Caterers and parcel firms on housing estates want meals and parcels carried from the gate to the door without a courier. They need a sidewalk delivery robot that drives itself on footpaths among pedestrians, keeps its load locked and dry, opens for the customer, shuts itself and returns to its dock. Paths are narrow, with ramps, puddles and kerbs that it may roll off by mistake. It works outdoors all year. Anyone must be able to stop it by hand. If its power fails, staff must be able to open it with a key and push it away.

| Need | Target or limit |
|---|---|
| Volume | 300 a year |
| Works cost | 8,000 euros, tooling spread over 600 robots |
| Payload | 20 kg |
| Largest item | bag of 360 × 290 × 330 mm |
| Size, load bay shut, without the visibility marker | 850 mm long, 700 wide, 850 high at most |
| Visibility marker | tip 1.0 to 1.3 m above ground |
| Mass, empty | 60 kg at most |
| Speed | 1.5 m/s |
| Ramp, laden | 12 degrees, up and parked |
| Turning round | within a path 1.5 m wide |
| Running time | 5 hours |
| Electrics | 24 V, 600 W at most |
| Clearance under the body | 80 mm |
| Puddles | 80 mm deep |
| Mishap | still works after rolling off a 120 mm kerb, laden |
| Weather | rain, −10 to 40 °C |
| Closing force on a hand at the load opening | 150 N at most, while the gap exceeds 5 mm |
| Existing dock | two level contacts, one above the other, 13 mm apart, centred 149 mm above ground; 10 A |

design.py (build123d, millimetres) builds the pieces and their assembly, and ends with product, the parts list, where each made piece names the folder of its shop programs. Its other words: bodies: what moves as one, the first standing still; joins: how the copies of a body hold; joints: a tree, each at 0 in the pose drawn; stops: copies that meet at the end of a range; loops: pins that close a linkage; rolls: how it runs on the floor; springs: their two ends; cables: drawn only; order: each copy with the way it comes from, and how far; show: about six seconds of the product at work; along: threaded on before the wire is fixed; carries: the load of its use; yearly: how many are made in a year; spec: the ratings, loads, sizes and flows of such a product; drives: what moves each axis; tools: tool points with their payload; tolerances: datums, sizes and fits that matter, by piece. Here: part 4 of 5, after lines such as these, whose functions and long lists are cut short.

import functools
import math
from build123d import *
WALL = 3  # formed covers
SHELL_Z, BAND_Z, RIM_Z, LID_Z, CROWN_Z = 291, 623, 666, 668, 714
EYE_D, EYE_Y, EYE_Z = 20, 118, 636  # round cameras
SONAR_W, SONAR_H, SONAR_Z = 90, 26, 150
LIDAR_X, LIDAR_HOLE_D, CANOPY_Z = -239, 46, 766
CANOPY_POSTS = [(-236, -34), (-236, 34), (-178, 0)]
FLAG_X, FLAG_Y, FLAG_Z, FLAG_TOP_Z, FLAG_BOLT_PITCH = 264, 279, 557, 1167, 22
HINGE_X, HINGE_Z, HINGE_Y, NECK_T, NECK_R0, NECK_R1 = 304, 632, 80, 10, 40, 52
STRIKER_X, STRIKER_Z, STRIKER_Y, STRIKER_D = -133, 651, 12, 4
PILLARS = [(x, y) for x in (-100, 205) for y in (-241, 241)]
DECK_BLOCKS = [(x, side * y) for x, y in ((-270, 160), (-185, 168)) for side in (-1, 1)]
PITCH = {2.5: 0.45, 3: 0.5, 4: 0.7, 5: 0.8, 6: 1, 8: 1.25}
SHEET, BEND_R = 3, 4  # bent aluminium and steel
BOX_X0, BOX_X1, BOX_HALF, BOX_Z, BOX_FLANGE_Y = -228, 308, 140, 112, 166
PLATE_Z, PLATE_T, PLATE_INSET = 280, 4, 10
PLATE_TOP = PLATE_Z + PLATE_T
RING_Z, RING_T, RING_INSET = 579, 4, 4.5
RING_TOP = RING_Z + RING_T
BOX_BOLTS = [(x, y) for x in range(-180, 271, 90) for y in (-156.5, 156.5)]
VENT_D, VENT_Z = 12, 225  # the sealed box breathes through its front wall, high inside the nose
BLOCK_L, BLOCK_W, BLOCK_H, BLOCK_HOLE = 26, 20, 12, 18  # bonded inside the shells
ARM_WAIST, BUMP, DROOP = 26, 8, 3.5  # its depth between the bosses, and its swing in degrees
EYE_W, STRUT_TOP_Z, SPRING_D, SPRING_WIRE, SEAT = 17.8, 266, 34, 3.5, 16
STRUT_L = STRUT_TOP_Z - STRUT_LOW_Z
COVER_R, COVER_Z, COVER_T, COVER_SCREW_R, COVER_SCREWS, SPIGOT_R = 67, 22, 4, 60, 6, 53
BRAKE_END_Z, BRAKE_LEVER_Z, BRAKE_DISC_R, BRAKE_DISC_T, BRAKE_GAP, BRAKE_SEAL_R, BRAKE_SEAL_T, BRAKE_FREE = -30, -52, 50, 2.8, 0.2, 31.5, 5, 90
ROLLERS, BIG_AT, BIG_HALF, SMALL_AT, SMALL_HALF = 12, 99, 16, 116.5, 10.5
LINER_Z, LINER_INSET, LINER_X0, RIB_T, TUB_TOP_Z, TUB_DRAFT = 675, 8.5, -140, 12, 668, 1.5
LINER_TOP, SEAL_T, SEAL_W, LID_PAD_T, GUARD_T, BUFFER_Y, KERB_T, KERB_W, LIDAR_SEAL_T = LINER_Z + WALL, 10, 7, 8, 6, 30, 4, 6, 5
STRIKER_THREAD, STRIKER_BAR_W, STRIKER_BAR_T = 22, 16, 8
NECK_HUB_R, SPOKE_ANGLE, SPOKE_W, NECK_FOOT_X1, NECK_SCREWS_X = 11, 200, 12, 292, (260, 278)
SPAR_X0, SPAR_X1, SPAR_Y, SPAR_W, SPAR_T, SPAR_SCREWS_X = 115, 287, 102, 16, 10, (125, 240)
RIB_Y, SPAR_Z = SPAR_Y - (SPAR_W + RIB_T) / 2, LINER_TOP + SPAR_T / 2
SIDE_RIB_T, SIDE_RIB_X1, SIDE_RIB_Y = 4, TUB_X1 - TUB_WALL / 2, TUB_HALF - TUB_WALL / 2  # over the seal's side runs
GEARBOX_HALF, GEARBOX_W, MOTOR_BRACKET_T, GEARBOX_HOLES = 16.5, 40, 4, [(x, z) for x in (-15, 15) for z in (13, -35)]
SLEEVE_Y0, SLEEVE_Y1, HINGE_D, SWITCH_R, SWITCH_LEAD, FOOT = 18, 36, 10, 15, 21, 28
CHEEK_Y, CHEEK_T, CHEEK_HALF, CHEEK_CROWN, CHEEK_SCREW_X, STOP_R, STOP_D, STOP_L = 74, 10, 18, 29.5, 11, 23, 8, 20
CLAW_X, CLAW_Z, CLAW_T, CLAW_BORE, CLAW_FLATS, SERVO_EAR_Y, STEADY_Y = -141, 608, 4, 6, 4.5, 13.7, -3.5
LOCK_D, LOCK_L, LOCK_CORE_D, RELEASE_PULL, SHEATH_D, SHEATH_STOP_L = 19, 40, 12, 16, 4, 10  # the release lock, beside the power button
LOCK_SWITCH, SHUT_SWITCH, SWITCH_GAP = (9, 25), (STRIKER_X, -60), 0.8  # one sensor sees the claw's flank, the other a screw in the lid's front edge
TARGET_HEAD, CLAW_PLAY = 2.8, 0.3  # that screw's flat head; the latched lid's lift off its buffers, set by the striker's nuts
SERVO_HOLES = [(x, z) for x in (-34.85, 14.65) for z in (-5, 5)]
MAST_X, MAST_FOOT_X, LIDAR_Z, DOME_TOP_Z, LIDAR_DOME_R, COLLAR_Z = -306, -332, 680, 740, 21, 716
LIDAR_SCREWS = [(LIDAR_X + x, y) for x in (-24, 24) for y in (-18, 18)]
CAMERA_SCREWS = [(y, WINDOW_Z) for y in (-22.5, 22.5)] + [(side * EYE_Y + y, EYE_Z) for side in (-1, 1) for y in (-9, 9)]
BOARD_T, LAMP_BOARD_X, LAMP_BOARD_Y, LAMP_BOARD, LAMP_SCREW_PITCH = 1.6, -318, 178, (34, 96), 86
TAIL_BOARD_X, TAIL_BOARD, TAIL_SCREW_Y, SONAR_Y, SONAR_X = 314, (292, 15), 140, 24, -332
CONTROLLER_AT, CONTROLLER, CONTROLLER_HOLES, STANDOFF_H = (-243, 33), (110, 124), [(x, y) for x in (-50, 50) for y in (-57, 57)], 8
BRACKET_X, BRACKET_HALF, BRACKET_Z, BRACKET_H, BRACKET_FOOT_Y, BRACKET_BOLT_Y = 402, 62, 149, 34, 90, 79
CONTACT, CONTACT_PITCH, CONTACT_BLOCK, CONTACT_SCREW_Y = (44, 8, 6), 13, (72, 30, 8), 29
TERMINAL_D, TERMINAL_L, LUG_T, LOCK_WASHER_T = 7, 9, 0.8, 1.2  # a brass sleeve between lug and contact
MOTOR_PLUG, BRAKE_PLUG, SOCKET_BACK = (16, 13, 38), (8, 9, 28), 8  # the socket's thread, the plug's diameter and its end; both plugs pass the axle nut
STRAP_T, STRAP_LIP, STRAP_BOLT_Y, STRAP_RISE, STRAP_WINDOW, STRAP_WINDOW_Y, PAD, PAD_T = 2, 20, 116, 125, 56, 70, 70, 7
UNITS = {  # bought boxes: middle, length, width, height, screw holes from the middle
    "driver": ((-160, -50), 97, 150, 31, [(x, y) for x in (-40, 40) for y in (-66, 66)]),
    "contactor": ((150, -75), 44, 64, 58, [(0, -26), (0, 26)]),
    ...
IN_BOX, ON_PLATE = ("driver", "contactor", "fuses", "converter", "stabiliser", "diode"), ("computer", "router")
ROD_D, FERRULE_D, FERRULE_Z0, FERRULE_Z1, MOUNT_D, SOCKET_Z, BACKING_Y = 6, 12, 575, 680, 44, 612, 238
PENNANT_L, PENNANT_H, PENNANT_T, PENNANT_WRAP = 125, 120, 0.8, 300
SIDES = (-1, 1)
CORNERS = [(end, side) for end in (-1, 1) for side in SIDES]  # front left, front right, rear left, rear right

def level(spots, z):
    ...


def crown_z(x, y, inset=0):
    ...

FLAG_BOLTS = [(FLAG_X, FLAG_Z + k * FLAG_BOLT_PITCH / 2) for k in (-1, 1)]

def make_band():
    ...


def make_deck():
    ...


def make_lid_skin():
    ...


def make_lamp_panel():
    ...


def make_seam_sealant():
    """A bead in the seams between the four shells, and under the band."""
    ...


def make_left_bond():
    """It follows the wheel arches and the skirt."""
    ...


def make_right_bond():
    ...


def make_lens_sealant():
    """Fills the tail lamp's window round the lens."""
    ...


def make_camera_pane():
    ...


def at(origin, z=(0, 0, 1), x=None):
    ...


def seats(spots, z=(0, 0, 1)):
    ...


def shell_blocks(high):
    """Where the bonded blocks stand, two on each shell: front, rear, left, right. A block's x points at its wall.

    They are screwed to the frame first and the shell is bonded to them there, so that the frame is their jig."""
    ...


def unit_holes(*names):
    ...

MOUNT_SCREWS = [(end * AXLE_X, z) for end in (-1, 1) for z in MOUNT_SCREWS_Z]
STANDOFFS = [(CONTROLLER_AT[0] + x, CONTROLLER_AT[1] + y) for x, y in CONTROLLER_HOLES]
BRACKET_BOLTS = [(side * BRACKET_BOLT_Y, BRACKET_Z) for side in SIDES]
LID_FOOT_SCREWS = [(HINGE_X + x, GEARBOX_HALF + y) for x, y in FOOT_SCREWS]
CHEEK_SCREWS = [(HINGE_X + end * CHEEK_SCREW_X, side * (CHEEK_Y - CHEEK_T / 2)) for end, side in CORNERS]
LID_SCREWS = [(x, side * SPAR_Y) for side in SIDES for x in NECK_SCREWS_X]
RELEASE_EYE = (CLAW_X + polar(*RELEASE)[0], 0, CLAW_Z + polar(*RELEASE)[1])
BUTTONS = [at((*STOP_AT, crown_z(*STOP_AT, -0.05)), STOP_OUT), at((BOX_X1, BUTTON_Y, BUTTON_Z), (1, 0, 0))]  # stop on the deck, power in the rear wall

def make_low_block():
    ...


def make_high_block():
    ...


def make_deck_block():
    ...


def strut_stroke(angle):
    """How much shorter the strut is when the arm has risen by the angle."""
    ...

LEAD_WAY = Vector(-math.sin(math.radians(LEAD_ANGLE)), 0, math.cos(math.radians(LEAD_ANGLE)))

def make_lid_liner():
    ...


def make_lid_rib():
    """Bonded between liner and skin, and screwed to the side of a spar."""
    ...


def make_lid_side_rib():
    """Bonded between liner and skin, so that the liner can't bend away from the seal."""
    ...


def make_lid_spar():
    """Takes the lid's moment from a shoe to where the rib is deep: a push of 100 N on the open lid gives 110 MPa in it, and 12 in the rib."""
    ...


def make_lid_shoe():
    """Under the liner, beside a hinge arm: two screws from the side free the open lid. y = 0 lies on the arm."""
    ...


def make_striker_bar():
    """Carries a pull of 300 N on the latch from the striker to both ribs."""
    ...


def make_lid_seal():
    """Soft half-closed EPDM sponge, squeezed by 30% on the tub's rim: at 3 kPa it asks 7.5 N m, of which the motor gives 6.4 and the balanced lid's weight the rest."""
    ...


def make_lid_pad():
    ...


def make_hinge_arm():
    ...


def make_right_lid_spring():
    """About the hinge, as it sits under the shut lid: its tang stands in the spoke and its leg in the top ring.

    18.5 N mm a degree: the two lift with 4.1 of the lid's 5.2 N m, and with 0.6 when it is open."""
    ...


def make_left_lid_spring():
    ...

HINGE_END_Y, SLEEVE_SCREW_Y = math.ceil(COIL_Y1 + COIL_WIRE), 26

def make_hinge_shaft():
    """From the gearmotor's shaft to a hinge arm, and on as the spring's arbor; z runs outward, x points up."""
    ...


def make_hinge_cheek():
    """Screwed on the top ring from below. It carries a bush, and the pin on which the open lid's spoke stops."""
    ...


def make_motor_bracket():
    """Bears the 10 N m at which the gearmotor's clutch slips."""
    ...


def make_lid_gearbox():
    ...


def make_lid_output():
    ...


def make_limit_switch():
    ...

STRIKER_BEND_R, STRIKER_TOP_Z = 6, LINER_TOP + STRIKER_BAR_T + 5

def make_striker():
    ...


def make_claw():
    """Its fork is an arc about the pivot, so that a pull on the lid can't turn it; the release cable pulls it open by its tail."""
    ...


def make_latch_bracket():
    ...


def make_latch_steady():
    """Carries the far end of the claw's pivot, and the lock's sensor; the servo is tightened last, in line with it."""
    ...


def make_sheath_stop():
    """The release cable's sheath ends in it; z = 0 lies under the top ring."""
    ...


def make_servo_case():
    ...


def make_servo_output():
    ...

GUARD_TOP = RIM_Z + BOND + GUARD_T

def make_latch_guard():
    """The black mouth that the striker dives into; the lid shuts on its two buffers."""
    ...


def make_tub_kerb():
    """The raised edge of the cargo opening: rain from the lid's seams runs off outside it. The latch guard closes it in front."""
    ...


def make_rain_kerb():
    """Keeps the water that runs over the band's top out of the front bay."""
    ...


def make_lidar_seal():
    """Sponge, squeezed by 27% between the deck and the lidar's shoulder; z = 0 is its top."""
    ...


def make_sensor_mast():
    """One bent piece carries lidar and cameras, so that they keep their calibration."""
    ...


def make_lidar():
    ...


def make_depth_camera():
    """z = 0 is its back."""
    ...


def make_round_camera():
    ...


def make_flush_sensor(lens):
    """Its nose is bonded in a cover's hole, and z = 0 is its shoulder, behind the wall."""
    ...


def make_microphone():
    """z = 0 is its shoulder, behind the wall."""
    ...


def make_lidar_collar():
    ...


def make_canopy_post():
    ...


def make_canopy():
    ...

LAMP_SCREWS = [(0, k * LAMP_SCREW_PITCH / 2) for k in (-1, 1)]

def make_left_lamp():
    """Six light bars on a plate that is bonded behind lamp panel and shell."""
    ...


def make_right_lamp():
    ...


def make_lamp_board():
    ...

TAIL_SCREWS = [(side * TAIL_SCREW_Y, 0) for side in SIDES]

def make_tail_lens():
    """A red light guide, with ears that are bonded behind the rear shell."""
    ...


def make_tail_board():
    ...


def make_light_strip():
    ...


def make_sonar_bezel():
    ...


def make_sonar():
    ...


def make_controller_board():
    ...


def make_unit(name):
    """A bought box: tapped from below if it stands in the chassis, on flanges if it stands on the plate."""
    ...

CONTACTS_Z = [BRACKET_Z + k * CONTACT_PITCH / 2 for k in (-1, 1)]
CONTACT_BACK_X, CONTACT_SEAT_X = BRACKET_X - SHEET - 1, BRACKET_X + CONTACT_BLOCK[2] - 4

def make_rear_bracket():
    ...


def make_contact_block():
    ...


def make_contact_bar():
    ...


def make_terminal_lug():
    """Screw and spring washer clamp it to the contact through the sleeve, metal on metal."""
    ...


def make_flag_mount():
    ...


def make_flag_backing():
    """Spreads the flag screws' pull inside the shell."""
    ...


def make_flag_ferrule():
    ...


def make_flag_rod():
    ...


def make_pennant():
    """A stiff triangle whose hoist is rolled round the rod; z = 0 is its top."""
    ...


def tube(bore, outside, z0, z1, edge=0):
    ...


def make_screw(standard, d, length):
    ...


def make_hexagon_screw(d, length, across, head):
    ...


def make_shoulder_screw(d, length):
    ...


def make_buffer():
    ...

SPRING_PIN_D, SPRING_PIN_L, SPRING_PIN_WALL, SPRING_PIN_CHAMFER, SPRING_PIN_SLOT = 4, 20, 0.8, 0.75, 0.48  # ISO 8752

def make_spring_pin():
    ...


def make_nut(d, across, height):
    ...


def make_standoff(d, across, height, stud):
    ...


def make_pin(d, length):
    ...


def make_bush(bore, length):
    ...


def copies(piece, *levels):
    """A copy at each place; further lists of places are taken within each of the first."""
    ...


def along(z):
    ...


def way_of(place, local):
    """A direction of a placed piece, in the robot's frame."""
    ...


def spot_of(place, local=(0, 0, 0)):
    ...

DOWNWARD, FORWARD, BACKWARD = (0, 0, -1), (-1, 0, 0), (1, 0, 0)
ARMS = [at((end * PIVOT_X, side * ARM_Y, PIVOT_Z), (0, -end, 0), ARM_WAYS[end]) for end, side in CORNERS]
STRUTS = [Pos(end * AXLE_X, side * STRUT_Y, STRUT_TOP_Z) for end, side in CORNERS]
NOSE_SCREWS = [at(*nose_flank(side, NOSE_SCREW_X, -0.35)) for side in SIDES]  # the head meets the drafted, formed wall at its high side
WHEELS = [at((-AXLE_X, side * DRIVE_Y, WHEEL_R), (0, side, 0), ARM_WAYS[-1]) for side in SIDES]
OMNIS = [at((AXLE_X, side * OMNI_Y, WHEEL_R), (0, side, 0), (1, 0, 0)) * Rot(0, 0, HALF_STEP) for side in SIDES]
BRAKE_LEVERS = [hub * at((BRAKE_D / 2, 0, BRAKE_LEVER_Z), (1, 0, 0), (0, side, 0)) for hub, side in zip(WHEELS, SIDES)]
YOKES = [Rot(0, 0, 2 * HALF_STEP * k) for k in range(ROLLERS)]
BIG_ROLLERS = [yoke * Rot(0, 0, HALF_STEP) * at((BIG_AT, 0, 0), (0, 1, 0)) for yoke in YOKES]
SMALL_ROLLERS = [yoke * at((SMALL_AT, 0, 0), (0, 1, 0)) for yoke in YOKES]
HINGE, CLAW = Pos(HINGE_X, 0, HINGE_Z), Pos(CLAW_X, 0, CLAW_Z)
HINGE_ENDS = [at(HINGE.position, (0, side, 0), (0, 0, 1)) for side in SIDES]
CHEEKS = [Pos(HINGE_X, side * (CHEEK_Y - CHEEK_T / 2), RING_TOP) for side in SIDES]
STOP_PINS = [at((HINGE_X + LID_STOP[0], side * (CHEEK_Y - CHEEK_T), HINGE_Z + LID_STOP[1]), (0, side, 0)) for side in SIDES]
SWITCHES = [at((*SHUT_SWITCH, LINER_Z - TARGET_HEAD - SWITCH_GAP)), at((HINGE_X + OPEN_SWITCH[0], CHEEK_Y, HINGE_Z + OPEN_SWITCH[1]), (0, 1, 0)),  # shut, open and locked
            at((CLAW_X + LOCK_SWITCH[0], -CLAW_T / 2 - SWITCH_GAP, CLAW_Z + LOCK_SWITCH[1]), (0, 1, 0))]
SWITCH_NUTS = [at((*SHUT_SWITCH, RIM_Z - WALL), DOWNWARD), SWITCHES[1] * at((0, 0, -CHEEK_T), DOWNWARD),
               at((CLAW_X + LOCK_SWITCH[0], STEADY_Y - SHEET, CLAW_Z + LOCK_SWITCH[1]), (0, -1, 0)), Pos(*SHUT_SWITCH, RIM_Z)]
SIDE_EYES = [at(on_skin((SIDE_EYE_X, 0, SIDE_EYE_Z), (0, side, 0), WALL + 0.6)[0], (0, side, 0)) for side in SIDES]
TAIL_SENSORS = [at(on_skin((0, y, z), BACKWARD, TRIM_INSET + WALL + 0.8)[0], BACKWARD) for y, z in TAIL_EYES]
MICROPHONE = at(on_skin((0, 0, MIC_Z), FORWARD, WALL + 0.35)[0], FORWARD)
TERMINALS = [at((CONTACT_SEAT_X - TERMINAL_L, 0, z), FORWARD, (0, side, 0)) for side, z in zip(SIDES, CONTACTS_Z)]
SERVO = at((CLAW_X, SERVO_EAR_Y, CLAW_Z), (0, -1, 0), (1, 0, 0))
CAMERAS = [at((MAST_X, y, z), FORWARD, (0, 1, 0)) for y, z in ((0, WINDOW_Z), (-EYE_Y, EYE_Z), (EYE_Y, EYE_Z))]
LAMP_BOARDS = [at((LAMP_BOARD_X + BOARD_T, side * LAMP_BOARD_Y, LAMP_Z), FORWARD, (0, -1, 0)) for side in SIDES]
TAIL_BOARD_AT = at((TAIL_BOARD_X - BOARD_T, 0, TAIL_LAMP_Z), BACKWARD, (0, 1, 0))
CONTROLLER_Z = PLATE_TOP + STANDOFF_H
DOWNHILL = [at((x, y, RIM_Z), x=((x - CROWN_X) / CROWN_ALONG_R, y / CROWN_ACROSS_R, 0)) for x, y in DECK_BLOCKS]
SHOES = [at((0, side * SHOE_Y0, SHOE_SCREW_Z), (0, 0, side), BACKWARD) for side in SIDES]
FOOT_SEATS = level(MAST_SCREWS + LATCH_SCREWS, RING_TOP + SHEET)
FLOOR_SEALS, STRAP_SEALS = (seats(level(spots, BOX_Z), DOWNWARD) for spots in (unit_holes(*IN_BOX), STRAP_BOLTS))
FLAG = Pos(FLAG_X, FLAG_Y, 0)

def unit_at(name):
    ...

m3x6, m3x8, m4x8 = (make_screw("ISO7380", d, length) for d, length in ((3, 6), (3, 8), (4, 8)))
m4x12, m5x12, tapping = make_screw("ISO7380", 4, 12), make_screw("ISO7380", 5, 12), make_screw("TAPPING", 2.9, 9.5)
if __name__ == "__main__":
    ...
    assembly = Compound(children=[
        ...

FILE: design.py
        make_left_bond(),  # Left trim bond-1
        make_right_bond(),  # Right trim bond-1
        *copies(make_low_block(), shell_blocks(False)),  # Low block
        *copies(make_screw("ISO4762", 4, 16), shell_blocks(False), along(BLOCK_H)),  # Low block screw
        *copies(make_high_block(), shell_blocks(True)),  # High block
        *copies(m4x12, shell_blocks(True), along(BLOCK_H + RING_T)),  # High block screw
        make_band(),  # Band-1
        make_camera_pane(),  # Camera pane-1
        make_light_strip(),  # Light strip-1
        make_seam_sealant(),  # Seam sealant-1
        make_latch_guard(),  # Latch guard-1
        *copies(make_buffer(), seats([(STRIKER_X, side * BUFFER_Y, GUARD_TOP) for side in SIDES], DOWNWARD)),  # Lid buffer

        make_rain_kerb(),  # Rain kerb-1
        make_tub_kerb(),  # Tub kerb-1
        Pos(LIDAR_X, 0, crown_z(LIDAR_X, 0, WALL)) * make_lidar_seal(),  # Lidar seal-1
        *copies(make_standoff(4, 7, RIM_Z - WALL - RING_TOP, 6), seats(level(PILLARS, RING_TOP))),  # Pillar
        *copies(make_screw("ISO7380", 4, 10), seats(level(PILLARS, RIM_Z))),  # Band screw
        make_deck(),  # Deck-1
        *copies(make_deck_block(), DOWNHILL),  # Deck block
        *copies(m4x12, seats(level(DECK_BLOCKS, RIM_Z - WALL), DOWNWARD)),  # Deck screw
        make_lidar_collar(),  # Lidar collar-1
        *copies(make_canopy_post(), seats(level(CANOPY_POSTS, COLLAR_Z))),  # Canopy post
        *copies(make_screw("ISO7380", 3, 12), seats([(x, y, crown_z(x, y, WALL + 0.1)) for x, y in CANOPY_POSTS], DOWNWARD)),  # Canopy screw
        make_canopy(),  # Canopy-1

        make_lamp_panel(),  # Lamp panel-1
        make_left_lamp(),  # Left lamp-1
        make_right_lamp(),  # Right lamp-1
        *copies(make_lamp_board(), LAMP_BOARDS),  # Lamp board
        *copies(tapping, LAMP_BOARDS, seats(level(LAMP_SCREWS, 0), DOWNWARD)),  # Lamp screw
        make_tail_lens(),  # Tail lens-1
        make_lens_sealant(),  # Lens sealant-1
        TAIL_BOARD_AT * make_tail_board(),  # Tail board-1
        *copies(m3x8, [TAIL_BOARD_AT], seats(level(TAIL_SCREWS, 0), DOWNWARD)),  # Tail board screw
        make_sonar_bezel(),  # Sonar bezel-1
        *copies(make_sonar(), seats([(SONAR_X, side * SONAR_Y, SONAR_Z) for side in SIDES], BACKWARD)),  # Sonar
        *copies(make_flush_sensor(False), TAIL_SENSORS[1:]),  # Rear sonar
        *copies(make_flush_sensor(True), [*SIDE_EYES, TAIL_SENSORS[0]]),  # Flush camera
        MICROPHONE * make_microphone(),  # Microphone-1
        make_sensor_mast(),  # Sensor mast-1
        *copies(m4x8, seats(level(LID_FOOT_SCREWS, RING_TOP + MOTOR_BRACKET_T) + FOOT_SEATS)),  # Bracket screw
        Pos(LIDAR_X, 0, LIDAR_Z) * make_lidar(),  # Lidar-1
        *copies(m3x8, seats(level(LIDAR_SCREWS, LIDAR_Z - SHEET), DOWNWARD)),  # Lidar screw
        CAMERAS[0] * make_depth_camera(),  # Depth camera-1
        *copies(make_round_camera(), CAMERAS[1:]),  # Round camera
        *copies(m3x8, seats([(MAST_X + SHEET, y, z) for y, z in CAMERA_SCREWS], BACKWARD)),  # Camera screw
        unit_at("computer") * make_unit("computer"),  # Computer-1
        unit_at("router") * make_unit("router"),  # Router-1
        unit_at("speaker") * make_unit("speaker"),  # Speaker-1
        *copies(make_screw("ISO7380", 4, 6), seats(level(unit_holes(*ON_PLATE), PLATE_TOP + 2)) + seats(level(unit_holes("speaker"), PLATE_Z - 2), DOWNWARD)),  # Unit screw
        *copies(make_standoff(3, 5.5, STANDOFF_H, 6), seats(level(STANDOFFS, PLATE_TOP))),  # Standoff
        Pos(*CONTROLLER_AT, CONTROLLER_Z) * make_controller_board(),  # Controller board-1
        *copies(m3x6, seats(level(STANDOFFS, CONTROLLER_Z + BOARD_T))),  # Controller screw

        HINGE * make_lid_gearbox(),  # Lid gearmotor-1
        HINGE * make_lid_output(),  # Lid gearmotor shaft-1
        Pos(HINGE_X, GEARBOX_HALF, RING_TOP) * make_motor_bracket(),  # Motor bracket-1
        *copies(m4x8, [HINGE], seats([(x, GEARBOX_HALF + MOTOR_BRACKET_T, z) for x, z in GEARBOX_HOLES], (0, 1, 0))),  # Gearmotor screw
        *copies(make_hinge_shaft(), HINGE_ENDS),  # Hinge shaft
        *copies(make_screw("ISO4026", 5, 5), HINGE_ENDS, [at((8, 0, SLEEVE_SCREW_Y), (1, 0, 0))]),  # Shaft set screw
        *copies(make_hinge_cheek(), CHEEKS),  # Hinge cheek
        *copies(make_screw("ISO7380", 5, 16), seats(level(CHEEK_SCREWS, RING_Z), DOWNWARD)),  # Cheek screw
        *copies(make_pin(STOP_D, STOP_L), STOP_PINS),  # Lid stop pin
        *copies(make_bush(HINGE_D, 7), HINGE_ENDS, along(CHEEK_Y)),  # Hinge bush
        *copies(make_limit_switch(), SWITCHES),  # Limit switch
        *copies(make_nut(5, 8, 2.5), SWITCH_NUTS),  # Switch nut
        *copies(make_hinge_arm(), [Pos(HINGE_X, side * HINGE_Y, HINGE_Z) for side in SIDES]),  # Hinge arm
        *copies(make_spring_pin(), [at((HINGE_X, side * HINGE_Y, HINGE_Z + SPRING_PIN_L / 2), x=(0, 1, 0)) for side in SIDES]),  # Hinge pin
        HINGE * make_left_lid_spring(),  # Left lid spring-1
        HINGE * make_right_lid_spring(),  # Right lid spring-1
        make_lid_liner(),  # Lid liner-1
        *copies(make_lid_shoe(), SHOES),  # Lid shoe
        *copies(make_screw("ISO7380", 4, 16), SHOES, seats([(x, -NECK_T, 0) for x in NECK_SCREWS_X], (0, -1, 0))),  # Shoe screw
        *copies(make_lid_rib(), [Pos(0, side * RIB_Y, 0) for side in SIDES]),  # Lid rib
        *copies(make_lid_side_rib(), [Pos(0, side * SIDE_RIB_Y, 0) for side in SIDES]),  # Lid side rib
        *copies(make_lid_spar(), [Pos(0, side * SPAR_Y, SPAR_Z) for side in SIDES]),  # Lid spar
        *copies(make_screw("ISO7380", 4, 25), [at((x, side * (RIB_Y - RIB_T / 2), SPAR_Z), (0, -side, 0)) for side in SIDES for x in SPAR_SCREWS_X]),  # Spar screw
        *copies(make_screw("ISO7380", 5, 20), seats(level(LID_SCREWS, LINER_TOP + SPAR_T))),  # Lid screw
        make_lid_seal(),  # Lid seal-1
        make_lid_pad(),  # Lid pad-1
        make_lid_skin(),  # Lid skin-1
        make_striker(),  # Striker-1
        Pos(STRIKER_X, 0, LINER_TOP) * make_striker_bar(),  # Striker bar-1
        at((*SHUT_SWITCH, LINER_Z), DOWNWARD) * make_hexagon_screw(4, 10, 7, TARGET_HEAD),  # Target screw-1
        *copies(make_nut(4, 7, 3.2), seats([(STRIKER_X, side * STRIKER_Y, z) for z in (LINER_Z - 3.2, LINER_TOP + STRIKER_BAR_T) for side in SIDES])),  # Striker nut
        Pos(CLAW_X, SERVO_EAR_Y, RING_TOP) * make_latch_bracket(),  # Latch bracket-1
        at((CLAW_X, STEADY_Y, RING_TOP), x=FORWARD) * make_latch_steady(),  # Latch steady-1
        SERVO * make_servo_case(),  # Latch servo-1
        SERVO * make_servo_output(),  # Latch servo shaft-1
        *copies(m3x6, [SERVO], seats(level(SERVO_HOLES, 2.5))),  # Servo screw
        CLAW * make_claw(),  # Claw-1
        CLAW * at((0, -CLAW_T / 2, 0), (0, -1, 0)) * tube(3.2, 7, 0, 0.5),  # Claw washer-1
        CLAW * at((0, -CLAW_T / 2 - 0.5, 0), (0, -1, 0)) * make_shoulder_screw(4, 6),  # Claw screw-1
        Pos(*RELEASE_EYE[:2], RING_Z) * make_sheath_stop(),  # Sheath stop-1

        make_rear_bracket(),  # Rear bracket-1
        *copies(make_screw("ISO4762", 6, 12), seats([(BOX_X1 + SHEET, y, z) for y, z in BRACKET_BOLTS], BACKWARD)),  # Rear bracket screw
        make_contact_block(),  # Contact block-1
        *copies(tapping, seats([(BRACKET_X - SHEET, side * CONTACT_SCREW_Y, BRACKET_Z) for side in SIDES], FORWARD)),  # Contact block screw
        *copies(make_contact_bar(), [at((CONTACT_SEAT_X, 0, z), BACKWARD, (0, 1, 0)) for z in CONTACTS_Z]),  # Charging contact
        *copies(tube(4.3, TERMINAL_D, -TERMINAL_L, 0), TERMINALS),  # Terminal sleeve
        *copies(make_terminal_lug(), TERMINALS),  # Terminal lug
        *copies(tube(4.1, 7, 0, LOCK_WASHER_T), TERMINALS, along(LUG_T)),  # Terminal washer
        *copies(make_screw("ISO7380", 4, 16), TERMINALS, along(LUG_T + LOCK_WASHER_T)),  # Terminal screw
        make_flag_mount(),  # Flag mount-1
        make_flag_backing(),  # Flag backing-1
        *copies(make_screw("TAPPING", 4.8, 32), seats([(x, BACKING_Y, z) for x, z in FLAG_BOLTS], (0, -1, 0))),  # Flag screw
        FLAG * Pos(0, 0, FERRULE_Z0) * make_flag_ferrule(),  # Flag ferrule-1
        FLAG * make_flag_rod(),  # Flag rod-1
        FLAG * Pos(0, 0, FLAG_TOP_Z) * make_pennant(),  # Pennant-1
    ])


# ---------------------------------------------------------------- the product
def each(piece, count, share=0):
    """The names of count copies; share says which such lot of them."""
    return [f"{piece}-{share * count + k + 1}" for k in range(count)]


def one(share, *pieces):
    return [f"{piece}-{share + 1}" for piece in pieces]


def made(material, finish, *names, **more):
    return {name: {"folder": name.lower().replace(" ", "_"), "material": material, "finish": finish, **more} for name in names}


def standard(size, *names, **more):
    return {name: {"bought": size, **more} for name in names}


def bought(name, material, finish, grams, threads=None, **more):
    return {"bought": name, "material": material, "finish": finish, "grams": grams, **({"threads": threads} if threads else {}), **more}


def thread(male, d, pitch, start, way, length):
    return {"male": male, "d": d, "pitch": pitch, "from": list(start), "to": list(Vector(start) + Vector(way) * length)}


def threads(spots, way, d, length):
    return [thread(False, d, PITCH[d], spot, way, length) for spot in spots]


def unit(key, name, finish, grams):
    return bought(name, "aluminium", finish, grams, threads(level(UNITS[key][4], 0), (0, 0, 1), 4, 7) if key in IN_BOX else None)


WHITE, BLACK, SMOKE, BRIGHT, BLACK_METAL = "#eeeeec plastic", "#1b1b1c plastic", "#0e161e plastic", "aluminium", "black anodised"
MOTOR = "frameless outer-rotor brushless motor 142 x 28, 20 poles, 24 V 250 W, 12 N m, 150 rpm, with three bipolar Hall latches in its slots"
BRAKE = "enclosed spring-applied brake 110 x 32 with counter plate, latching hand release and a sealed microswitch that watches it, 24 V 18 W with freewheel diode, 16 N m"
ENCODER = "incremental magnetic ring encoder 64 x 44, 4096 counts, 5 V"
STRUT = "spring strut with oil damper, 115 mm between 8 mm eyes, 28 mm stroke, spring 3.5 x 34 x 84 free, 11 N/mm"
GEARMOTOR = "self-locking worm gear motor 24 V 15 W, 5 rpm, 10 N m at stall (rated 7), with 10 N m overload clutch and Hall encoder, two 8 mm shafts"
LATCH_SERVO = "digital servo 40 x 20, steel gears, 6 mm shaft with two flats, 5 V, 2 N m"
SEAL_M4, SEAL_M5, SEAL_M6 = "bonded seal M4, 4.5 x 7 x 1, nitrile", "bonded seal M5, 5.7 x 9 x 1, nitrile", "bonded seal M6, 6.7 x 11 x 1, nitrile"
PULL_LOCK = "key-operated emergency release lock for a 19 mm hole, sealed, with pull-out core and 4 mm Bowden cable"

PIECES = {
    **made("ABS", WHITE, "Front shell", "Rear shell", "Left panel", "Right panel", "Deck", "Lid skin", "Low block", "High block", "Deck block", "Lid rib", "Lid side rib"),
    **made("ABS", BLACK, "Nose", "Tail", "Left trim", "Right trim", "Lid liner", "Latch guard", "Rain kerb", "Tub kerb", "Hub cap"),
    **made("PC", SMOKE, "Band"),
    **made("PC", "#58595a plastic", "Lamp panel"),
    **made("PC", "clear", "Camera pane"),
    **made("acrylic", "#c0161a plastic", "Tail lens"),
    **made("PETG", "#d8dadc plastic", "Left lamp", "Right lamp"),
    **made("PA12", BLACK, "Sonar bezel", "Lidar collar", "Flag mount", "Flag backing", "Contact block"),
    **made("PET", "#5aaee6 plastic", "Pennant", flexible=True),
    **made("foam", "#a4a9ab plastic", "Tub", "Battery cradle"),  # expanded polypropylene
    **made("foam", "#2c2c2e plastic", "Lid seal", "Lid pad", "Battery pad", "Lidar seal"),  # EPDM sponge
    **made("rubber EPDM", "black rubber", "Floor mat"),
    **made("rubber NR", "black rubber", "Tyre", "Roller tread", "Small roller"),
    **made("PA6", BLACK, "Roller core", "Small core"),
    **made("aluminium 5052-H32", "black paint", "Chassis box", "Front wall", "Rear wall"),
    **made("aluminium 5052-H32", BRIGHT, "Base plate", "Dam", "Top ring", "Battery strap", "Sensor mast", "Latch bracket", "Latch steady"),
    **made("aluminium 5052-H32", "#dcdcda paint", "Canopy"),
    **made("aluminium 6061-T6", "black paint", "Cross tube", "Pivot boss", "Nose stay"),
    **made("aluminium 6061-T6", BRIGHT, "Rim", "Stator carrier", "Canopy post", "Striker bar", "Lid spar", "Hinge cheek"),
    **made("aluminium 6061-T6", BLACK_METAL, "Suspension arm", "Mirrored arm", "Strut mount", "Outer cover", "Inner cover", "Omni hub", "Yoke", "Hinge arm", "Lid shoe", "Flag ferrule"),
    **made("aluminium 6063-T6", BRIGHT, "Post"),
    **made("stainless steel 303", "stainless steel", "Hinge shaft"),
    **made("alloy steel 42CrMo4", "nickel", "Pivot pin"),
    **made("stainless steel 304", "stainless steel", "Rear bracket", "Motor bracket", "Claw"),
    **made("stainless steel 304", "stainless steel", "Striker", threads=[thread(True, 4, PITCH[4], (STRIKER_X, side * STRIKER_Y, STRIKER_TOP_Z), DOWNWARD, STRIKER_THREAD) for side in SIDES]),
    **made("alloy steel 42CrMo4", "zinc steel", "Motor axle", "Stub axle"),
    **made("stainless spring steel 301", "stainless steel", "Left lid spring", "Right lid spring"),
    **made("brass C360", "nickel", "Charging contact"),
    **made("FR4", "green", "Controller board", "Hall board", "Lamp board", "Tail board"),

    **standard("ISO7380 M3x6", "Hall board screw", "Controller screw", "Servo screw"),
    **standard("ISO7380 M3x8", "Tail board screw", "Lidar screw", "Camera screw"),
    **standard("ISO7380 M3x12", "Canopy screw"),
    **standard("ISO7380 M4x6", "Unit screw"),
    **standard("ISO7380 M4x8", "Bracket screw", "Gearmotor screw"),
    **standard("ISO7380 M4x10", "Floor screw", "Band screw", "Outer cover screw"),
    **standard("ISO7380 M4x12", "Inner cover screw", "High block screw", "Deck screw", "Nose screw"),
    **standard("ISO7380 M5x12", "Post head screw", "Strap screw", "Battery screw"),
    **standard("ISO7380 M5x16", "Cheek screw"),
    **standard("ISO7380 M4x16", "Shoe screw", "Terminal screw"),
    **standard("ISO7380 M4x25", "Spar screw"),
    **standard("ISO7380 M5x20", "Yoke screw", "Lid screw"),
    **standard("ISO7380 M6x12", "Mount screw"),
    **standard("ISO7380 M8x16", "Pivot screw"),
    **standard("ISO4017 M4x10", "Target screw"),
    **standard("ISO4762 M4x16", "Low block screw"),
    **standard("ISO4762 M6x12", "Rear bracket screw"),
    **standard("ISO10642 M5x10", "Plate screw"),
    **standard("ISO10642 M5x16", "Post foot screw"),
    **standard("ISO4026 M5x5", "Shaft set screw"),
    **standard("ISO4026 M5x8", "Boss set screw"),
    **standard("TAPPING 2.9x9.5", "Lamp screw", "Contact block screw"),
    **standard("TAPPING 4.8x32", "Flag screw"),
    **standard("ISO2338 8x20", "Lid stop pin"),
    **standard("ISO4032 M4", "Striker nut"),
    **standard("ISO4032 M16x1.5", "Axle nut"),
    **standard("ISO4035 M5x0.5", "Switch nut"),
    **standard("ISO4035 M8x1", "Brake socket nut"),
    **standard("ORING 106x1.5", "Outer O-ring"),
    **standard("ORING 143x1.5", "Inner O-ring"),
    **standard("FOOT 10x3", "Lid buffer"),
    **standard("ISO7089 M3", "Claw washer"),
    **standard("CLINCH M5", "Flange nut"),
    **standard("CLINCH M6", "Wall nut"),
    **standard("GLAND M16", "Cable gland", finish=BLACK),
    **standard("BEARING 6003-2RS", "Outer bearing inner ring", "Outer bearing outer ring", "Hub bearing inner ring", "Hub bearing outer ring"),
    **standard("BEARING 6005-2RS", "Inner bearing inner ring", "Inner bearing outer ring"),
    "Pivot washer": bought("large or penny washer ISO7093 M8, 24 x 2, zinc steel", "mild steel", "zinc steel", 6.2),
    "Strut screw": bought("shoulder screw 8 x 30, M6, ISO 7379, 12.9", "alloy steel", "blackened steel", 19, [thread(True, 6, 1, (0, 0, -2.6), DOWNWARD, 8.4)]),
    "Claw screw": bought("shoulder screw 4 x 6, M3, 12.9", "alloy steel", "blackened steel", 1.7, [thread(True, 3, PITCH[3], (0, 0, -1.5), DOWNWARD, 5.5)]),
    "Roller pin": bought("hardened dowel pin 5 m6 x 40, stainless, ISO 8734", "stainless steel", "stainless steel", 6.1),
    "Small roller pin": bought("hardened dowel pin 5 m6 x 28, stainless, ISO 8734", "stainless steel", "stainless steel", 4.2),
    "Hinge pin": bought("slotted spring pin ISO 8752 4 x 20, heavy duty, 11.24 kN", "spring steel", "oiled spring steel", 1.172),
    "Floor seal ring": bought(SEAL_M4, "steel", "zinc steel", 0.12),
    "Floor seal lip": bought(SEAL_M4, "rubber", "black rubber", 0.01),
    "Strap seal ring": bought(SEAL_M5, "steel", "zinc steel", 0.21),
    "Strap seal lip": bought(SEAL_M5, "rubber", "black rubber", 0.015),
    "Mount seal ring": bought(SEAL_M6, "steel", "zinc steel", 0.33),
    "Mount seal lip": bought(SEAL_M6, "rubber", "black rubber", 0.02),
    "Strap pillar": bought("hexagon spacer M5 x 125, tapped at both ends, aluminium", "aluminium", BRIGHT, 17, threads([(0, 0, 0)], (0, 0, 1), 5, 12) + threads([(0, 0, STRAP_RISE)], DOWNWARD, 5, 12)),
    "Lead sleeve": bought("silicone sleeving 13 x 11, 14 long", "silicone", "black rubber", 0.6),
    "Lead liner": bought("silicone sleeving 7 x 6, 20 long", "silicone", "black rubber", 0.2),
    "Lead potting": bought("polyurethane potting compound", "rubber", "black rubber", 0.2),
    "Seam sealant": bought("non-setting butyl sealant", "rubber", "dark grey plastic", 5),
    "Trunk sealant": bought("non-setting butyl sealant", "rubber", "dark grey plastic", 4),
    "Bay sealant": bought("non-setting butyl sealant", "rubber", "dark grey plastic", 7),
    "Lens sealant": bought("non-setting butyl sealant", "rubber", "dark grey plastic", 0.5),
    **{f"{cover} bond": bought("polyurethane adhesive", "rubber", "black rubber", 9) for cover in ("Nose", "Tail", "Left trim", "Right trim")},
    "Bearing shim": bought("shim ring 17 x 24 x 1, steel, DIN 988", "steel", "bright steel", 1.8),
    "Release lock": bought(PULL_LOCK, "zinc", "black paint", 45, [thread(True, LOCK_D, 1, (0, 0, 0), DOWNWARD, 17)]),
    "Release core": bought(PULL_LOCK, "brass", "black paint", 35),
    "Lock nut": bought("thin panel nut M19x1, hexagon 22, 3 thick, brass", "brass", "nickel", 3.4, [thread(False, LOCK_D, 1, (0, 0, 0), (0, 0, 1), 3)]),
    "Sheath stop": bought("Bowden cable stop M6 for a 4 mm sheath, brass", "brass", "nickel", 4.5, [thread(True, 6, PITCH[6], (0, 0, 0), (0, 0, 1), RING_T)]),
    "Terminal sleeve": bought("spacer sleeve 7 x 4.3 x 9, brass, tinned", "brass", "nickel", 1.8),
    "Terminal lug": bought("crimp ring terminal M4 for 1.5 mm2, tinned copper", "copper", "nickel", 0.8),
    "Terminal washer": bought("spring lock washer M4, DIN 7980, square section, 4.1 x 7 x 1.2", "spring steel", "zinc steel", 0.24),
    "Motor socket": bought("keyed panel socket M16, 3 x 20 A and 7 signal pins, IP67", "PA6", BLACK, 9, [thread(True, MOTOR_PLUG[0], 1.5, (0, 0, 0), DOWNWARD, SOCKET_BACK)]),
    "Motor plug": bought("keyed push-in cable plug 13 mm, 3 x 20 A and 7 signal pins, IP67", "PA6", BLACK, 8),
    "Brake socket": bought("keyed panel socket M8, 4 x 3 A, IP67", "PA6", BLACK, 2, [thread(True, BRAKE_PLUG[0], 1, (0, 0, 0), DOWNWARD, SOCKET_BACK)]),
    "Brake plug": bought("keyed push-in cable plug 9 mm, 4 x 3 A, IP67", "PA6", BLACK, 2.5),
    "Arm key": bought("round-ended key 5 x 5 x 32, steel C45", "steel C45", "bright steel", 6),
    "Carrier key": bought("round-ended key 5 x 5 x 12, steel C45", "steel C45", "bright steel", 2.1),
    "Circlip": bought("circlip for a 17 mm shaft, 1 thick, groove 16.2", "spring steel", "blackened spring steel", 0.8),
    "Arm bush": bought("flanged composite bush 16 x 18 x 12, flange 24", "mild steel strip with sintered bronze and PTFE lining", "tin-plated steel", 6.29),
    "Hinge bush": bought("flanged plain bush 10 x 12 x 7, flange 18, plastic", "filled pa6 with solid lubricant", "dark grey plastic", 0.6),
    "Shaft seal": bought("rotary shaft seal 25 x 35 x 7, type A, nbr", "rubber NBR", "black rubber", 7),
    "Brake seal": bought("rotary shaft seal 55 x 63 x 5, single lip, nbr", "rubber NBR", "black rubber", 6),
    "Gland nut": bought("gland locknut M16 x 1.5, hexagon 22, 4 thick, nylon", "PA6", BLACK, 1.3, [thread(False, 16, 1.5, (0, 0, 0), (0, 0, 1), 4)]),
    "Box vent": bought("screw-in membrane vent M12 x 1.5 with sealing ring, IP68, 4 l/min at 7 kPa", "PA6", BLACK, 2.3, [thread(True, VENT_D, 1.5, (0, 0, 0), DOWNWARD, SOCKET_BACK)]),
    "Vent nut": bought("gland locknut M12 x 1.5, hexagon 17, 4 thick, nylon", "PA6", BLACK, 0.6, [thread(False, VENT_D, 1.5, (0, 0, 0), (0, 0, 1), 4)]),
    "Button nut": bought("thin panel nut M22x1, hexagon 25, 3 thick, brass", "brass", "nickel", 4, [thread(False, 22, 1, (0, 0, 0), (0, 0, 1), 3)]),
    "Trunk grommet": bought("push-in rubber grommet 30 x 24, for a 4 mm panel", "rubber", "black rubber", 5, flexible=True),
    "Sonar lead grommet": bought("slit oval rubber grommet 24 x 13, bore 8, for a 4 mm panel", "rubber", "black rubber", 2.4, flexible=True),
    "Switch lead grommet": bought("push-in rubber grommet 8 x 5, for a 4 mm panel", "rubber", "black rubber", 0.5, flexible=True),
    "Standoff": bought("hexagon spacer M3 x 8 with a 6 mm stud, brass", "brass", "brass", 1.8, [thread(True, 3, PITCH[3], (0, 0, 0), DOWNWARD, 6), *threads([(0, 0, STANDOFF_H)], DOWNWARD, 3, 6)]),
    "Pillar": bought("hexagon spacer M4 x 80 with a 6 mm stud, brass", "brass", "nickel", 28, [thread(True, 4, PITCH[4], (0, 0, 0), DOWNWARD, 6), *threads([(0, 0, 80)], DOWNWARD, 4, 10)]),
    "Flag rod": bought("glass-fibre rod 6 x 537", "glass fibre", BLACK, 29),
    "Strut tube": bought(STRUT, "aluminium", BLACK_METAL, 70),
    "Strut rod": bought(STRUT, "steel", "chrome", 60),
    "Strut spring": bought(STRUT, "spring steel", "black paint", 55),
    "Stator": bought(MOTOR, "electrical steel", "copper", 1900),
    "Magnet ring": bought(MOTOR, "steel", "nickel", 690),
    "Brake body": bought(BRAKE, "steel", "blackened steel", 1380),
    "Brake disc": bought(BRAKE, "steel", "blackened steel", 100),
    "Brake lever": bought(BRAKE, "steel", "zinc steel", 17),
    "Brake switch": bought(BRAKE, "PBT", BLACK, 3),
    "Encoder head": bought(ENCODER, "PBT", BLACK, 3),
    "Encoder ring": bought(ENCODER, "ferrite", "dark grey plastic", 22),
    "Lid gearmotor": bought(GEARMOTOR, "zinc", "zinc steel", 350, threads([(x, GEARBOX_HALF, z) for x, z in GEARBOX_HOLES], (0, -1, 0), 4, 6)),
    "Lid gearmotor shaft": bought(GEARMOTOR, "steel", "bright steel", 25),
    "Latch servo": bought(LATCH_SERVO, "PA6", BLACK, 57),
    "Latch servo shaft": bought(LATCH_SERVO, "steel", "bright steel", 1.9, threads([(0, 0, 15.4)], DOWNWARD, 3, 7)),
    "Limit switch": bought("inductive proximity sensor M5 x 24, 10 to 30 V, NPN, 1.5 mm on all metals", "stainless steel", "stainless steel", 3, [thread(True, 5, 0.5, (0, 0, 0), DOWNWARD, 20)]),
    "Stop button": bought("emergency stop switch for a 22 mm hole, 32 deep, 30 mm mushroom, turn to release, 2 NC, 24 V 6 A, IP65", "PA6", "#c81e1e plastic", 45, [thread(True, 22, 1, (0, 0, 0), DOWNWARD, 14)]),
    "Power button": bought("latching push switch 22 mm, stainless, IP67, 24 V 3 A", "stainless steel", "stainless steel", 35, [thread(True, 22, 1, (0, 0, 0), DOWNWARD, 14)]),
    "Battery": bought("lithium-ion battery 7S 25.2 V 20 Ah, 40 A, with protection board, thermistor, switch input and plugs on its top", "lithium cells", "#24467a plastic", 3500),
    "Motor driver": unit("driver", "two-axis brushless servo driver 24 V, 2 x 15 A (30 A peak), CAN, Hall and encoder inputs, and low-side brake outputs that hold at half voltage", BLACK_METAL, 430),
    "Contactor": unit("contactor", "DC contactor 50 A, coil 24 V 3 W with freewheel diode", BLACK, 190),
    "Fuse box": unit("fuses", "fuse box 32 V with earth bar: 40 A drives, 10 A charger, 5 A converter, 5 A stabiliser", BLACK, 130),
    "Converter": unit("converter", "DC-DC converter 24 V to 12 V, 8 A, potted", BRIGHT, 240),
    "Stabiliser": unit("stabiliser", "buck-boost DC-DC converter 18 to 32 V in, 24 V 3 A, short-circuit proof, potted", BRIGHT, 120),

    "Charge diode": unit("diode", "ideal-diode module 60 V 15 A, potted", BRIGHT, 90),
    "Computer": unit("computer", "embedded computer 12 V 25 W, passively cooled", BLACK_METAL, 750),
    "Router": unit("router", "4G and GNSS router 12 V 4 W with built-in aerials", "dark grey paint", 180),
    "Speaker": unit("speaker", "waterproof boxed speaker 4 ohm 3 W", BLACK, 45),
    "Lidar": bought("360 degree dome lidar 65 x 65 x 60, 12 V 6.5 W, Ethernet", "aluminium", "#1c2a30 plastic", 265, threads([(x - LIDAR_X, y, 0) for x, y in LIDAR_SCREWS], (0, 0, 1), 3, 6)),
    "Depth camera": bought("stereo depth camera 90 x 25 x 25, USB 5 V 3 W", "aluminium", "#202226 plastic", 75, threads([(y, 0, 0) for y, z in CAMERA_SCREWS[:2]], (0, 0, 1), 3, 6)),
    "Round camera": bought("wide-angle camera 25 x 25, USB 5 V 1 W", "aluminium", "#202226 plastic", 22, threads([(y - EYE_Y, 0, 0) for y, z in CAMERA_SCREWS[-2:]], (0, 0, 1), 3, 6)),
    "Sonar": bought("sealed ultrasonic range sensor 16 mm, 5 V 0.1 W", "aluminium", BLACK, 12),
    "Rear sonar": bought("sealed flush ultrasonic range sensor 16 mm, 5 V 0.1 W", "aluminium", BLACK, 10),
    "Flush camera": bought("sealed flush wide-angle camera 16 mm, USB 5 V 1 W", "aluminium", "#202226 plastic", 10),
    "Microphone": bought("sealed electret microphone 9.7 x 5 with a 4 mm spout, 2 V", "aluminium", "#505254 plastic", 1),
    "Light strip": bought("addressable constant-current LED strip 7 mm with a flat clear face, 24 V 8 W, 1.7 m", "polyimide", "#dfe6ee plastic", 25, flexible=True),
}

CORNER_NAMES, SIDE_NAMES = ("front left", "front right", "rear left", "rear right"), ("left", "right")
BODIES, JOINTS, LOOPS, STOPS, SPRINGS, JOINS = {"frame": []}, [], [], [], [], []


def joint(name, on, copies_moved, spot, axis, kind="hinge", **more):
    BODIES[name] = copies_moved
    JOINTS.append({"name": name, "type": kind, "on": on, "moves": name, "at": list(spot), "axis": list(axis), **more})


def join(how, holder, *held):
    JOINS.extend([copy, holder, how] for copy in held)


def put(names, way=None, travel=40, **more):
    return {"put": [names] if isinstance(names, str) else names, **({"from": list(way), "travel": travel} if way else {}), **more}


def group(name, way, travel, *steps, **more):
    """What is built aside, and the step that brings it in."""
    return [{"group": name, "steps": flat(steps)}, put(f"@{name}", way, travel, **more)]


def flat(steps):
    return [s for step in steps for s in (step if isinstance(step, list) else [step])]


UPWARD = (0, 0, 1)


def drive_wheel(k):
    """Motor k: its joins, its joint, and the steps that build it on its axle."""
    name, side, hub = SIDE_NAMES[k], SIDES[k], WHEELS[k]
    out, inward, radial = (0, side, 0), (0, -side, 0), way_of(hub, (1, 0, 0))
    axle, arm_key, key, carrier, stator, board, head, brake = fixed = one(k, "Motor axle", "Arm key", "Carrier key", "Stator carrier", "Stator", "Hall board", "Encoder head", "Brake body")
    rim, tyre, magnets, outer, inner, ring, seal, disc = turning = one(k, "Rim", "Tyre", "Magnet ring", "Outer cover", "Inner cover", "Encoder ring", "Shaft seal", "Brake disc")
    sleeve, liner, potting, outer_ring, inner_ring = one(k, "Lead sleeve", "Lead liner", "Lead potting", "Outer O-ring", "Inner O-ring")
    shim, lever, switch, brake_seal = one(k, "Bearing shim", "Brake lever", "Brake switch", "Brake seal")
    small, large = (one(k, f"{which} bearing inner ring", f"{which} bearing outer ring") for which in ("Outer", "Inner"))
    board_screws, outer_screws, inner_screws = each("Hall board screw", 2, k), each("Outer cover screw", COVER_SCREWS, k), each("Inner cover screw", COVER_SCREWS, k)
    BODIES[f"{CORNER_NAMES[k]} arm"] += [*fixed, sleeve, liner, potting, shim, switch, brake_seal, *board_screws, small[0], large[0]]
    joint(f"{name} wheel", f"{CORNER_NAMES[k]} arm", [*turning, outer_ring, inner_ring, *outer_screws, *inner_screws, small[1], large[1]], hub.position, (0, -1, 0))
    joint(f"{name} brake lever", f"{CORNER_NAMES[k]} arm", [lever], spot_of(BRAKE_LEVERS[k]), way_of(hub, (-side, 0, 0)), range=[0, BRAKE_FREE], holds_by=[brake, lever])
    join("press", axle, carrier)
    join("press", axle, small[0], large[0])  # the standing rings are a push fit, between the covers and the axle's collar and shim
    join("glue", axle, liner, potting)
    join("press", carrier, stator)
    join("glue", carrier, head, sleeve)
    join("glue", rim, magnets)
    join("snap", rim, tyre)
    join("press", brake, brake_seal)
    join("press", outer, small[1])
    join("glue", outer, ring)
    join("press", inner, large[1], seal)
    return [put(axle), put(liner, way_of(hub, LEAD_WAY), 20), put(key, radial),
            *group(f"{name} stator", out, 60, put(carrier), put(stator, inward), put(sleeve, out), put(board, out), put(board_screws, out), put(head, out)), put(potting, in_place="poured"),
            *group(f"{name} inner cover", inward, 100, put(inner), put(large, out), put(seal, inward)),
            *group(f"{name} rotor", out, 70, put(rim), put(magnets, inward, 50), put(tyre, inward, 70), put(inner_ring, inward)), put(inner_screws, inward), put(outer_ring, out), put(shim, out),
            *group(f"{name} outer cover", out, 40, put(outer), put(small, inward), put(ring, inward)), put(outer_screws, out),
            put(arm_key, radial), *group(f"{name} brake", inward, 80, put([brake, disc, lever, switch]), put(brake_seal, out, 15))]


def omni_wheel(k):
    """The rollers are strung as two half rings, which slide together along two parallel pins."""
    name, side, hub, arm = SIDE_NAMES[k], SIDES[k], OMNIS[k], f"{CORNER_NAMES[2 + k]} arm"
    out, inward = (0, side, 0), (0, -side, 0)
    axle, clip, centre, cap = one(k, "Stub axle", "Circlip", "Omni hub", "Hub cap")
    inners, outers = (each(f"Hub bearing {which} ring", 2, k) for which in ("inner", "outer"))
    yokes, screws, cores, treads, pins, smalls, small_pins = (each(piece, ROLLERS, k) for piece in ("Yoke", "Yoke screw", "Roller core", "Roller tread", "Roller pin", "Small roller", "Small roller pin"))
    small_cores = each("Small core", ROLLERS, k)
    BODIES[arm] += [axle, clip, *inners]
    joint(f"{name} omni wheel", arm, [centre, cap, *outers, *yokes, *screws, *pins, *small_pins], hub.position, (0, -1, 0))
    join("press", centre, *outers)
    join("snap", centre, cap)
    join("snap", axle, clip)
    forks, rollers = [], []
    for n in range(ROLLERS):
        big, little = hub * BIG_ROLLERS[n], hub * SMALL_ROLLERS[n]
        joint(f"{name} roller {n + 1}", f"{name} omni wheel", [cores[n], treads[n]], spot_of(big), way_of(big, UPWARD))
        joint(f"{name} small roller {n + 1}", f"{name} omni wheel", [small_cores[n], smalls[n]], spot_of(little), way_of(little, UPWARD))
        join("overmould", cores[n], treads[n])
        join("overmould", small_cores[n], smalls[n])
        join("glue", yokes[n], small_pins[n])  # retaining compound
        onto = way_of(hub * BIG_ROLLERS[n - 1], UPWARD) if n % (ROLLERS // 2) else None
        small = group(f"{name} small roller {n + 1}", way_of(hub * YOKES[n], (1, 0, 0)), 25, put(small_cores[n]), put(smalls[n], way_of(little, UPWARD), 25))  # moulded on
        forks.append(group(f"{name} yoke {n + 1}", onto, 30, put(yokes[n]), small, put(small_pins[n], way_of(little, UPWARD), 30)))
        rollers.append([put(pins[n], way_of(big, UPWARD), 15), *group(f"{name} roller {n + 1}", way_of(big, UPWARD), 55, put(cores[n]), put(treads[n], in_place="poured"))])
    halves = [[step for n in range(start, start + ROLLERS // 2) for step in forks[n] + rollers[n]] for start in (0, ROLLERS // 2)]
    closing = way_of(hub * BIG_ROLLERS[ROLLERS // 2 - 1], UPWARD)
    return [*group(f"{name} roller ring", None, 0, halves[0], group(f"{name} half ring", closing, 70, halves[1])),
            *group(f"{name} omni hub", inward, 50, put(centre), put([inners[0], outers[0]], inward), put([inners[1], outers[1]], out)),
            put(screws, out), put(axle, inward, 70), put(clip, out, 20), put(cap, out, 30)]


def corner(k):
    """Arm, strut and wheel are built aside, and go on the pivot pin together."""
    name, (end, side) = CORNER_NAMES[k], CORNERS[k]
    out, inward, swing = (0, side, 0), (0, -side, 0), (0, -end, 0)
    arm = ("Suspension arm-1", "Mirrored arm-1", "Mirrored arm-2", "Suspension arm-2")[k]
    cylinder, rod, spring, nut = one(k, "Strut tube", "Strut rod", "Strut spring", "Axle nut")
    bushes, (upper, lower) = each("Arm bush", 2, k), each("Strut screw", 2, k)
    joint(f"{name} arm", "frame", [arm, nut, lower, *bushes], ARMS[k].position, swing, range=[-DROOP, BUMP])
    joint(f"{name} strut", "frame", [cylinder], STRUTS[k].position, swing, range=[-5, 5])
    joint(f"{name} strut rod", f"{name} strut", [rod], STRUTS[k].position, UPWARD, "slide", range=[round(strut_stroke(a), 2) for a in (-DROOP, BUMP)])
    LOOPS.append({"between": [f"{name} strut rod", f"{name} arm"], "at": spot_of(STRUTS[k], (0, 0, -STRUT_L)), "axis": list(swing)})
    STOPS.extend({"joint": f"{name} arm", "at": angle, "between": [rod, cylinder]} for angle in (-DROOP, BUMP))
    SPRINGS.append({"copy": spring, "from": [f"{name} strut", spot_of(STRUTS[k], (0, 0, -SEAT))], "to": [f"{name} strut rod", spot_of(STRUTS[k], (0, 0, SEAT - STRUT_L))]})
    join("press", arm, *bushes)
    wheel = drive_wheel(k) if end < 0 else omni_wheel(k - 2)
    return [*group(f"{name} corner", out, 150, wheel, group(f"{name} arm", inward, 50, put(arm), put(bushes[0], way_of(ARMS[k], DOWNWARD)), put(bushes[1], way_of(ARMS[k], UPWARD))), put(nut, inward),
                   put([cylinder, rod, spring], inward), put(lower, inward)),
            put(f"Pivot washer-{k + 1}", out, 110), put(f"Pivot screw-{k + 1}", out, 120), put(upper, out, 45)]


def sealed_screws(name, count, way=DOWNWARD, share=0):
    """Through the box's floor or side, each with a bonded seal under its head."""
    return [put(each(f"{name} seal ring", count, share) + each(f"{name} seal lip", count, share), way, 15), put(each(f"{name} screw", count, share), way, 15)]


def shell(k, white, black, way, *fittings):
    """A white shell with its black lower cover: it is pushed against its four blocks on the frame, and bonded to them."""
    low, high, inward = each("Low block", 2, k), each("High block", 2, k), [-v for v in way]
    join("glue", f"{black} bond-1", f"{white}-1", f"{black}-1")
    join("glue", f"{white}-1", *high)
    join("glue", f"{black}-1", *low)
    return group(white.lower(), way, 200, put(f"{white}-1"), put(f"{black} bond-1", in_place="poured"), put(f"{black}-1", inward, 150), *fittings)


LEFT, RIGHT = (0, -1, 0), (0, 1, 0)
OUTWARD = (LEFT, RIGHT)
# Every thread in metal is set with medium threadlocker, which also seals it.
ORDER = flat([
    put("Chassis box-1"), put("Front wall-1", FORWARD), put("Rear wall-1", BACKWARD), put(each("Nose stay", 2), FORWARD), put(each("Cross tube", 2), LEFT, 310),
    [put([f"Pivot boss-{k + 1}", f"Pivot boss-{k + 3}"], OUTWARD[k]) for k in (0, 1)], put(each("Flange nut", len(BOX_BOLTS)), DOWNWARD, 10), put(each("Wall nut", 2), FORWARD, 10),
    put("Battery cradle-1", path=[[170, 0, 0], [0, 0, 180]]),  # it slides in under the rear tube
    *[[put([f"Strut mount-{k + 1}", f"Strut mount-{k + 3}"], way), *sealed_screws("Mount", len(MOUNT_SCREWS), OUTWARD[1 - k], k)] for k, way in enumerate(OUTWARD)],
    [step for k, way in enumerate(OUTWARD) for step in (put(one(k, "Motor socket", "Brake socket"), way), put(one(k, "Gland nut", "Brake socket nut"), OUTWARD[1 - k], 15))],
    put("Cable gland-1", BACKWARD), put("Gland nut-3", FORWARD, 15), put("Box vent-1", FORWARD), put("Vent nut-1", BACKWARD, 15),
    put(["Motor driver-1", "Contactor-1", "Fuse box-1", "Converter-1", "Stabiliser-1", "Charge diode-1"], UPWARD, 180), sealed_screws("Floor", len(FLOOR_SEALS)),
    put("Power button-1", BACKWARD, 50), put("Button nut-2", FORWARD, 50),
    put(["Release lock-1", "Release core-1"], BACKWARD, 50), put("Lock nut-1", FORWARD, 50), put(each("Strap pillar", 2), UPWARD, 180), sealed_screws("Strap", len(STRAP_SEALS)),
    [put([f"Pivot pin-{k + 1}", f"Pivot pin-{k + 3}"], way, 60) for k, way in enumerate(OUTWARD)], put(each("Boss set screw", 4), UPWARD, 15),
    group("rear bracket", BACKWARD, 60, put("Rear bracket-1"), put("Contact block-1", BACKWARD), put(each("Contact block screw", 2), FORWARD, 15), put(each("Charging contact", 2), BACKWARD),
          [put(each(f"Terminal {piece}", 2), FORWARD, 20) for piece in ("sleeve", "lug", "washer", "screw")]),
    put(each("Rear bracket screw", 2), BACKWARD),
    group("base plate", UPWARD, 60, put("Base plate-1"), put("Trunk grommet-1", DOWNWARD), put([*each("Post", 4), "Dam-1"], UPWARD), put(each("Post foot screw", 4), DOWNWARD),
          put("Speaker-1", DOWNWARD), put(each("Unit screw", 2, 3), DOWNWARD)), put(each("Plate screw", len(BOX_BOLTS)), UPWARD),
    *[corner(k) for k in range(4)], [put(one(k, "Motor plug", "Brake plug"), way, 15) for k, way in enumerate(OUTWARD)],
    put(["Computer-1", "Router-1", *each("Standoff", 4)], UPWARD), put(each("Unit screw", len(unit_holes(*ON_PLATE))), UPWARD), put("Controller board-1", UPWARD), put(each("Controller screw", 4), UPWARD), put("Trunk sealant-1", in_place="poured"),
    put(each("Low block", 8), UPWARD), put(each("Low block screw", 8), UPWARD),
    group("top ring", UPWARD, 120, put("Top ring-1"), put(["Switch lead grommet-1", "Sheath stop-1", *each("High block", 8)], DOWNWARD), put(each("Pillar", 4) + each("High block screw", 8), UPWARD),
          group("sensor mast", UPWARD, 40, put("Sensor mast-1"), put("Lidar-1", UPWARD), put(each("Lidar screw", 4), DOWNWARD), put(each("Round camera", 2) + ["Depth camera-1"], FORWARD), put(each("Camera screw", 6), BACKWARD, 15)),
          put("Latch bracket-1", UPWARD),
          group("lid drive", UPWARD, 70, put("Motor bracket-1"), put(["Lid gearmotor-1", "Lid gearmotor shaft-1"], LEFT), put(each("Gearmotor screw", 4), RIGHT),
                *[[put(f"Hinge shaft-{k + 1}", way), put(f"Shaft set screw-{k + 1}", UPWARD),
                   *group(f"{SIDE_NAMES[k]} cheek", way, 90, put(f"Hinge cheek-{k + 1}"), put(one(k, "Hinge bush", "Lid stop pin"), way)), put(f"Hinge arm-{k + 1}", way, 80), put(f"Hinge pin-{k + 1}", DOWNWARD, 24),
                   put(f"{SIDE_NAMES[k].title()} lid spring-1", way, 80)] for k, way in enumerate(OUTWARD)]),  # it goes on slack, with the arms raised
          put(each("Cheek screw", 4), DOWNWARD), put(each("Bracket screw", 6), UPWARD, 10), put("Limit switch-2", LEFT, 12), put("Switch nut-2", LEFT, 16),
          put(["Latch servo-1", "Latch servo shaft-1"], LEFT), put(each("Servo screw", 4), LEFT), put("Claw-1", LEFT), put("Claw washer-1", LEFT),
          put("Latch steady-1", LEFT), put("Claw screw-1", LEFT), put(each("Bracket screw", 2, 3), UPWARD), put("Limit switch-3", LEFT, 10), put("Switch nut-3", LEFT, 23)),
    put(each("Post head screw", 4), UPWARD, 15),
    shell(2, "Left panel", "Left trim", LEFT), shell(3, "Right panel", "Right trim", RIGHT),
    shell(0, "Front shell", "Nose", FORWARD, put(["Left lamp-1", "Right lamp-1"], BACKWARD), put("Lamp panel-1", FORWARD), put(each("Lamp board", 2), BACKWARD), put(each("Lamp screw", 4), BACKWARD),
          put("Sonar bezel-1", BACKWARD), put([*each("Sonar", 2), "Microphone-1"], BACKWARD)),
    shell(1, "Rear shell", "Tail", BACKWARD, put("Tail lens-1", FORWARD), put("Lens sealant-1", in_place="poured"), put("Tail board-1", FORWARD), put(each("Tail board screw", 2), FORWARD),
          put([*each("Rear sonar", 2), "Flush camera-3"], FORWARD), put("Flag mount-1", RIGHT), put("Flag backing-1", LEFT), put(each("Flag screw", 2), LEFT)),
    [put(f"Nose screw-{k + 1}", way_of(seat, UPWARD), 15) for k, seat in enumerate(NOSE_SCREWS)], put(each("Sonar lead grommet", 2), UPWARD, 15), put("Bay sealant-1", in_place="poured"),
    put("Striker-1", (0.98, 0, -0.18), 30),  # it comes with the lid, while the claw is open
    group("band", UPWARD, 150, put("Band-1"), put("Light strip-1", DOWNWARD, 60), put("Camera pane-1", BACKWARD), put(["Latch guard-1", "Rain kerb-1"], UPWARD), put([*each("Lid buffer", 2), "Tub kerb-1"], UPWARD),
          put("Flush camera-1", RIGHT), put("Flush camera-2", LEFT), group("shut switch", UPWARD, 30, put("Limit switch-1"), put("Switch nut-4", UPWARD, 10)), put("Switch nut-1", DOWNWARD, 20),
          put(each("Deck block", 4), UPWARD), put(each("Deck screw", 4), DOWNWARD),
          group("deck", UPWARD, 40, put("Deck-1"), put("Stop button-1", way_of(BUTTONS[0], UPWARD), 50), put("Button nut-1", way_of(BUTTONS[0], DOWNWARD), 50), put("Lidar seal-1", DOWNWARD), put("Lidar collar-1", UPWARD), put(each("Canopy post", 3), UPWARD), put(each("Canopy screw", 3), DOWNWARD), put("Canopy-1", UPWARD))),
    put(each("Band screw", 4) + each("Striker nut", 2), UPWARD), put("Seam sealant-1", in_place="poured"),
    put("Battery-1", UPWARD, 600), group("battery strap", UPWARD, 500, put("Battery strap-1"), put("Battery pad-1", DOWNWARD)), put(each("Battery screw", 2), UPWARD), put("Floor mat-1", UPWARD, 400), put("Tub-1", UPWARD, 400),
    put(each("Lid shoe", 2), UPWARD), [put(each("Shoe screw", 2, k), way, 20) for k, way in enumerate(OUTWARD[::-1])],
    group("lid liner", UPWARD, 50, put("Lid liner-1"), *[group(f"{name} rib", UPWARD, 40, put(f"Lid spar-{k + 1}"), put(f"Lid rib-{k + 1}", OUTWARD[1 - k]), put(each("Spar screw", 2, k), OUTWARD[1 - k]))
                                                      for k, name in enumerate(SIDE_NAMES)],
          put(each("Lid side rib", 2), UPWARD), put(["Lid seal-1", "Lid pad-1"], DOWNWARD), put("Striker bar-1", UPWARD), put("Target screw-1", DOWNWARD)),
    put(each("Lid screw", 4) + each("Striker nut", 2, 1), UPWARD), put("Lid skin-1", UPWARD, 60),
    put("Flag ferrule-1", UPWARD, 50), put("Flag rod-1", UPWARD, 60), put("Pennant-1", UPWARD, PENNANT_H + 10),
])
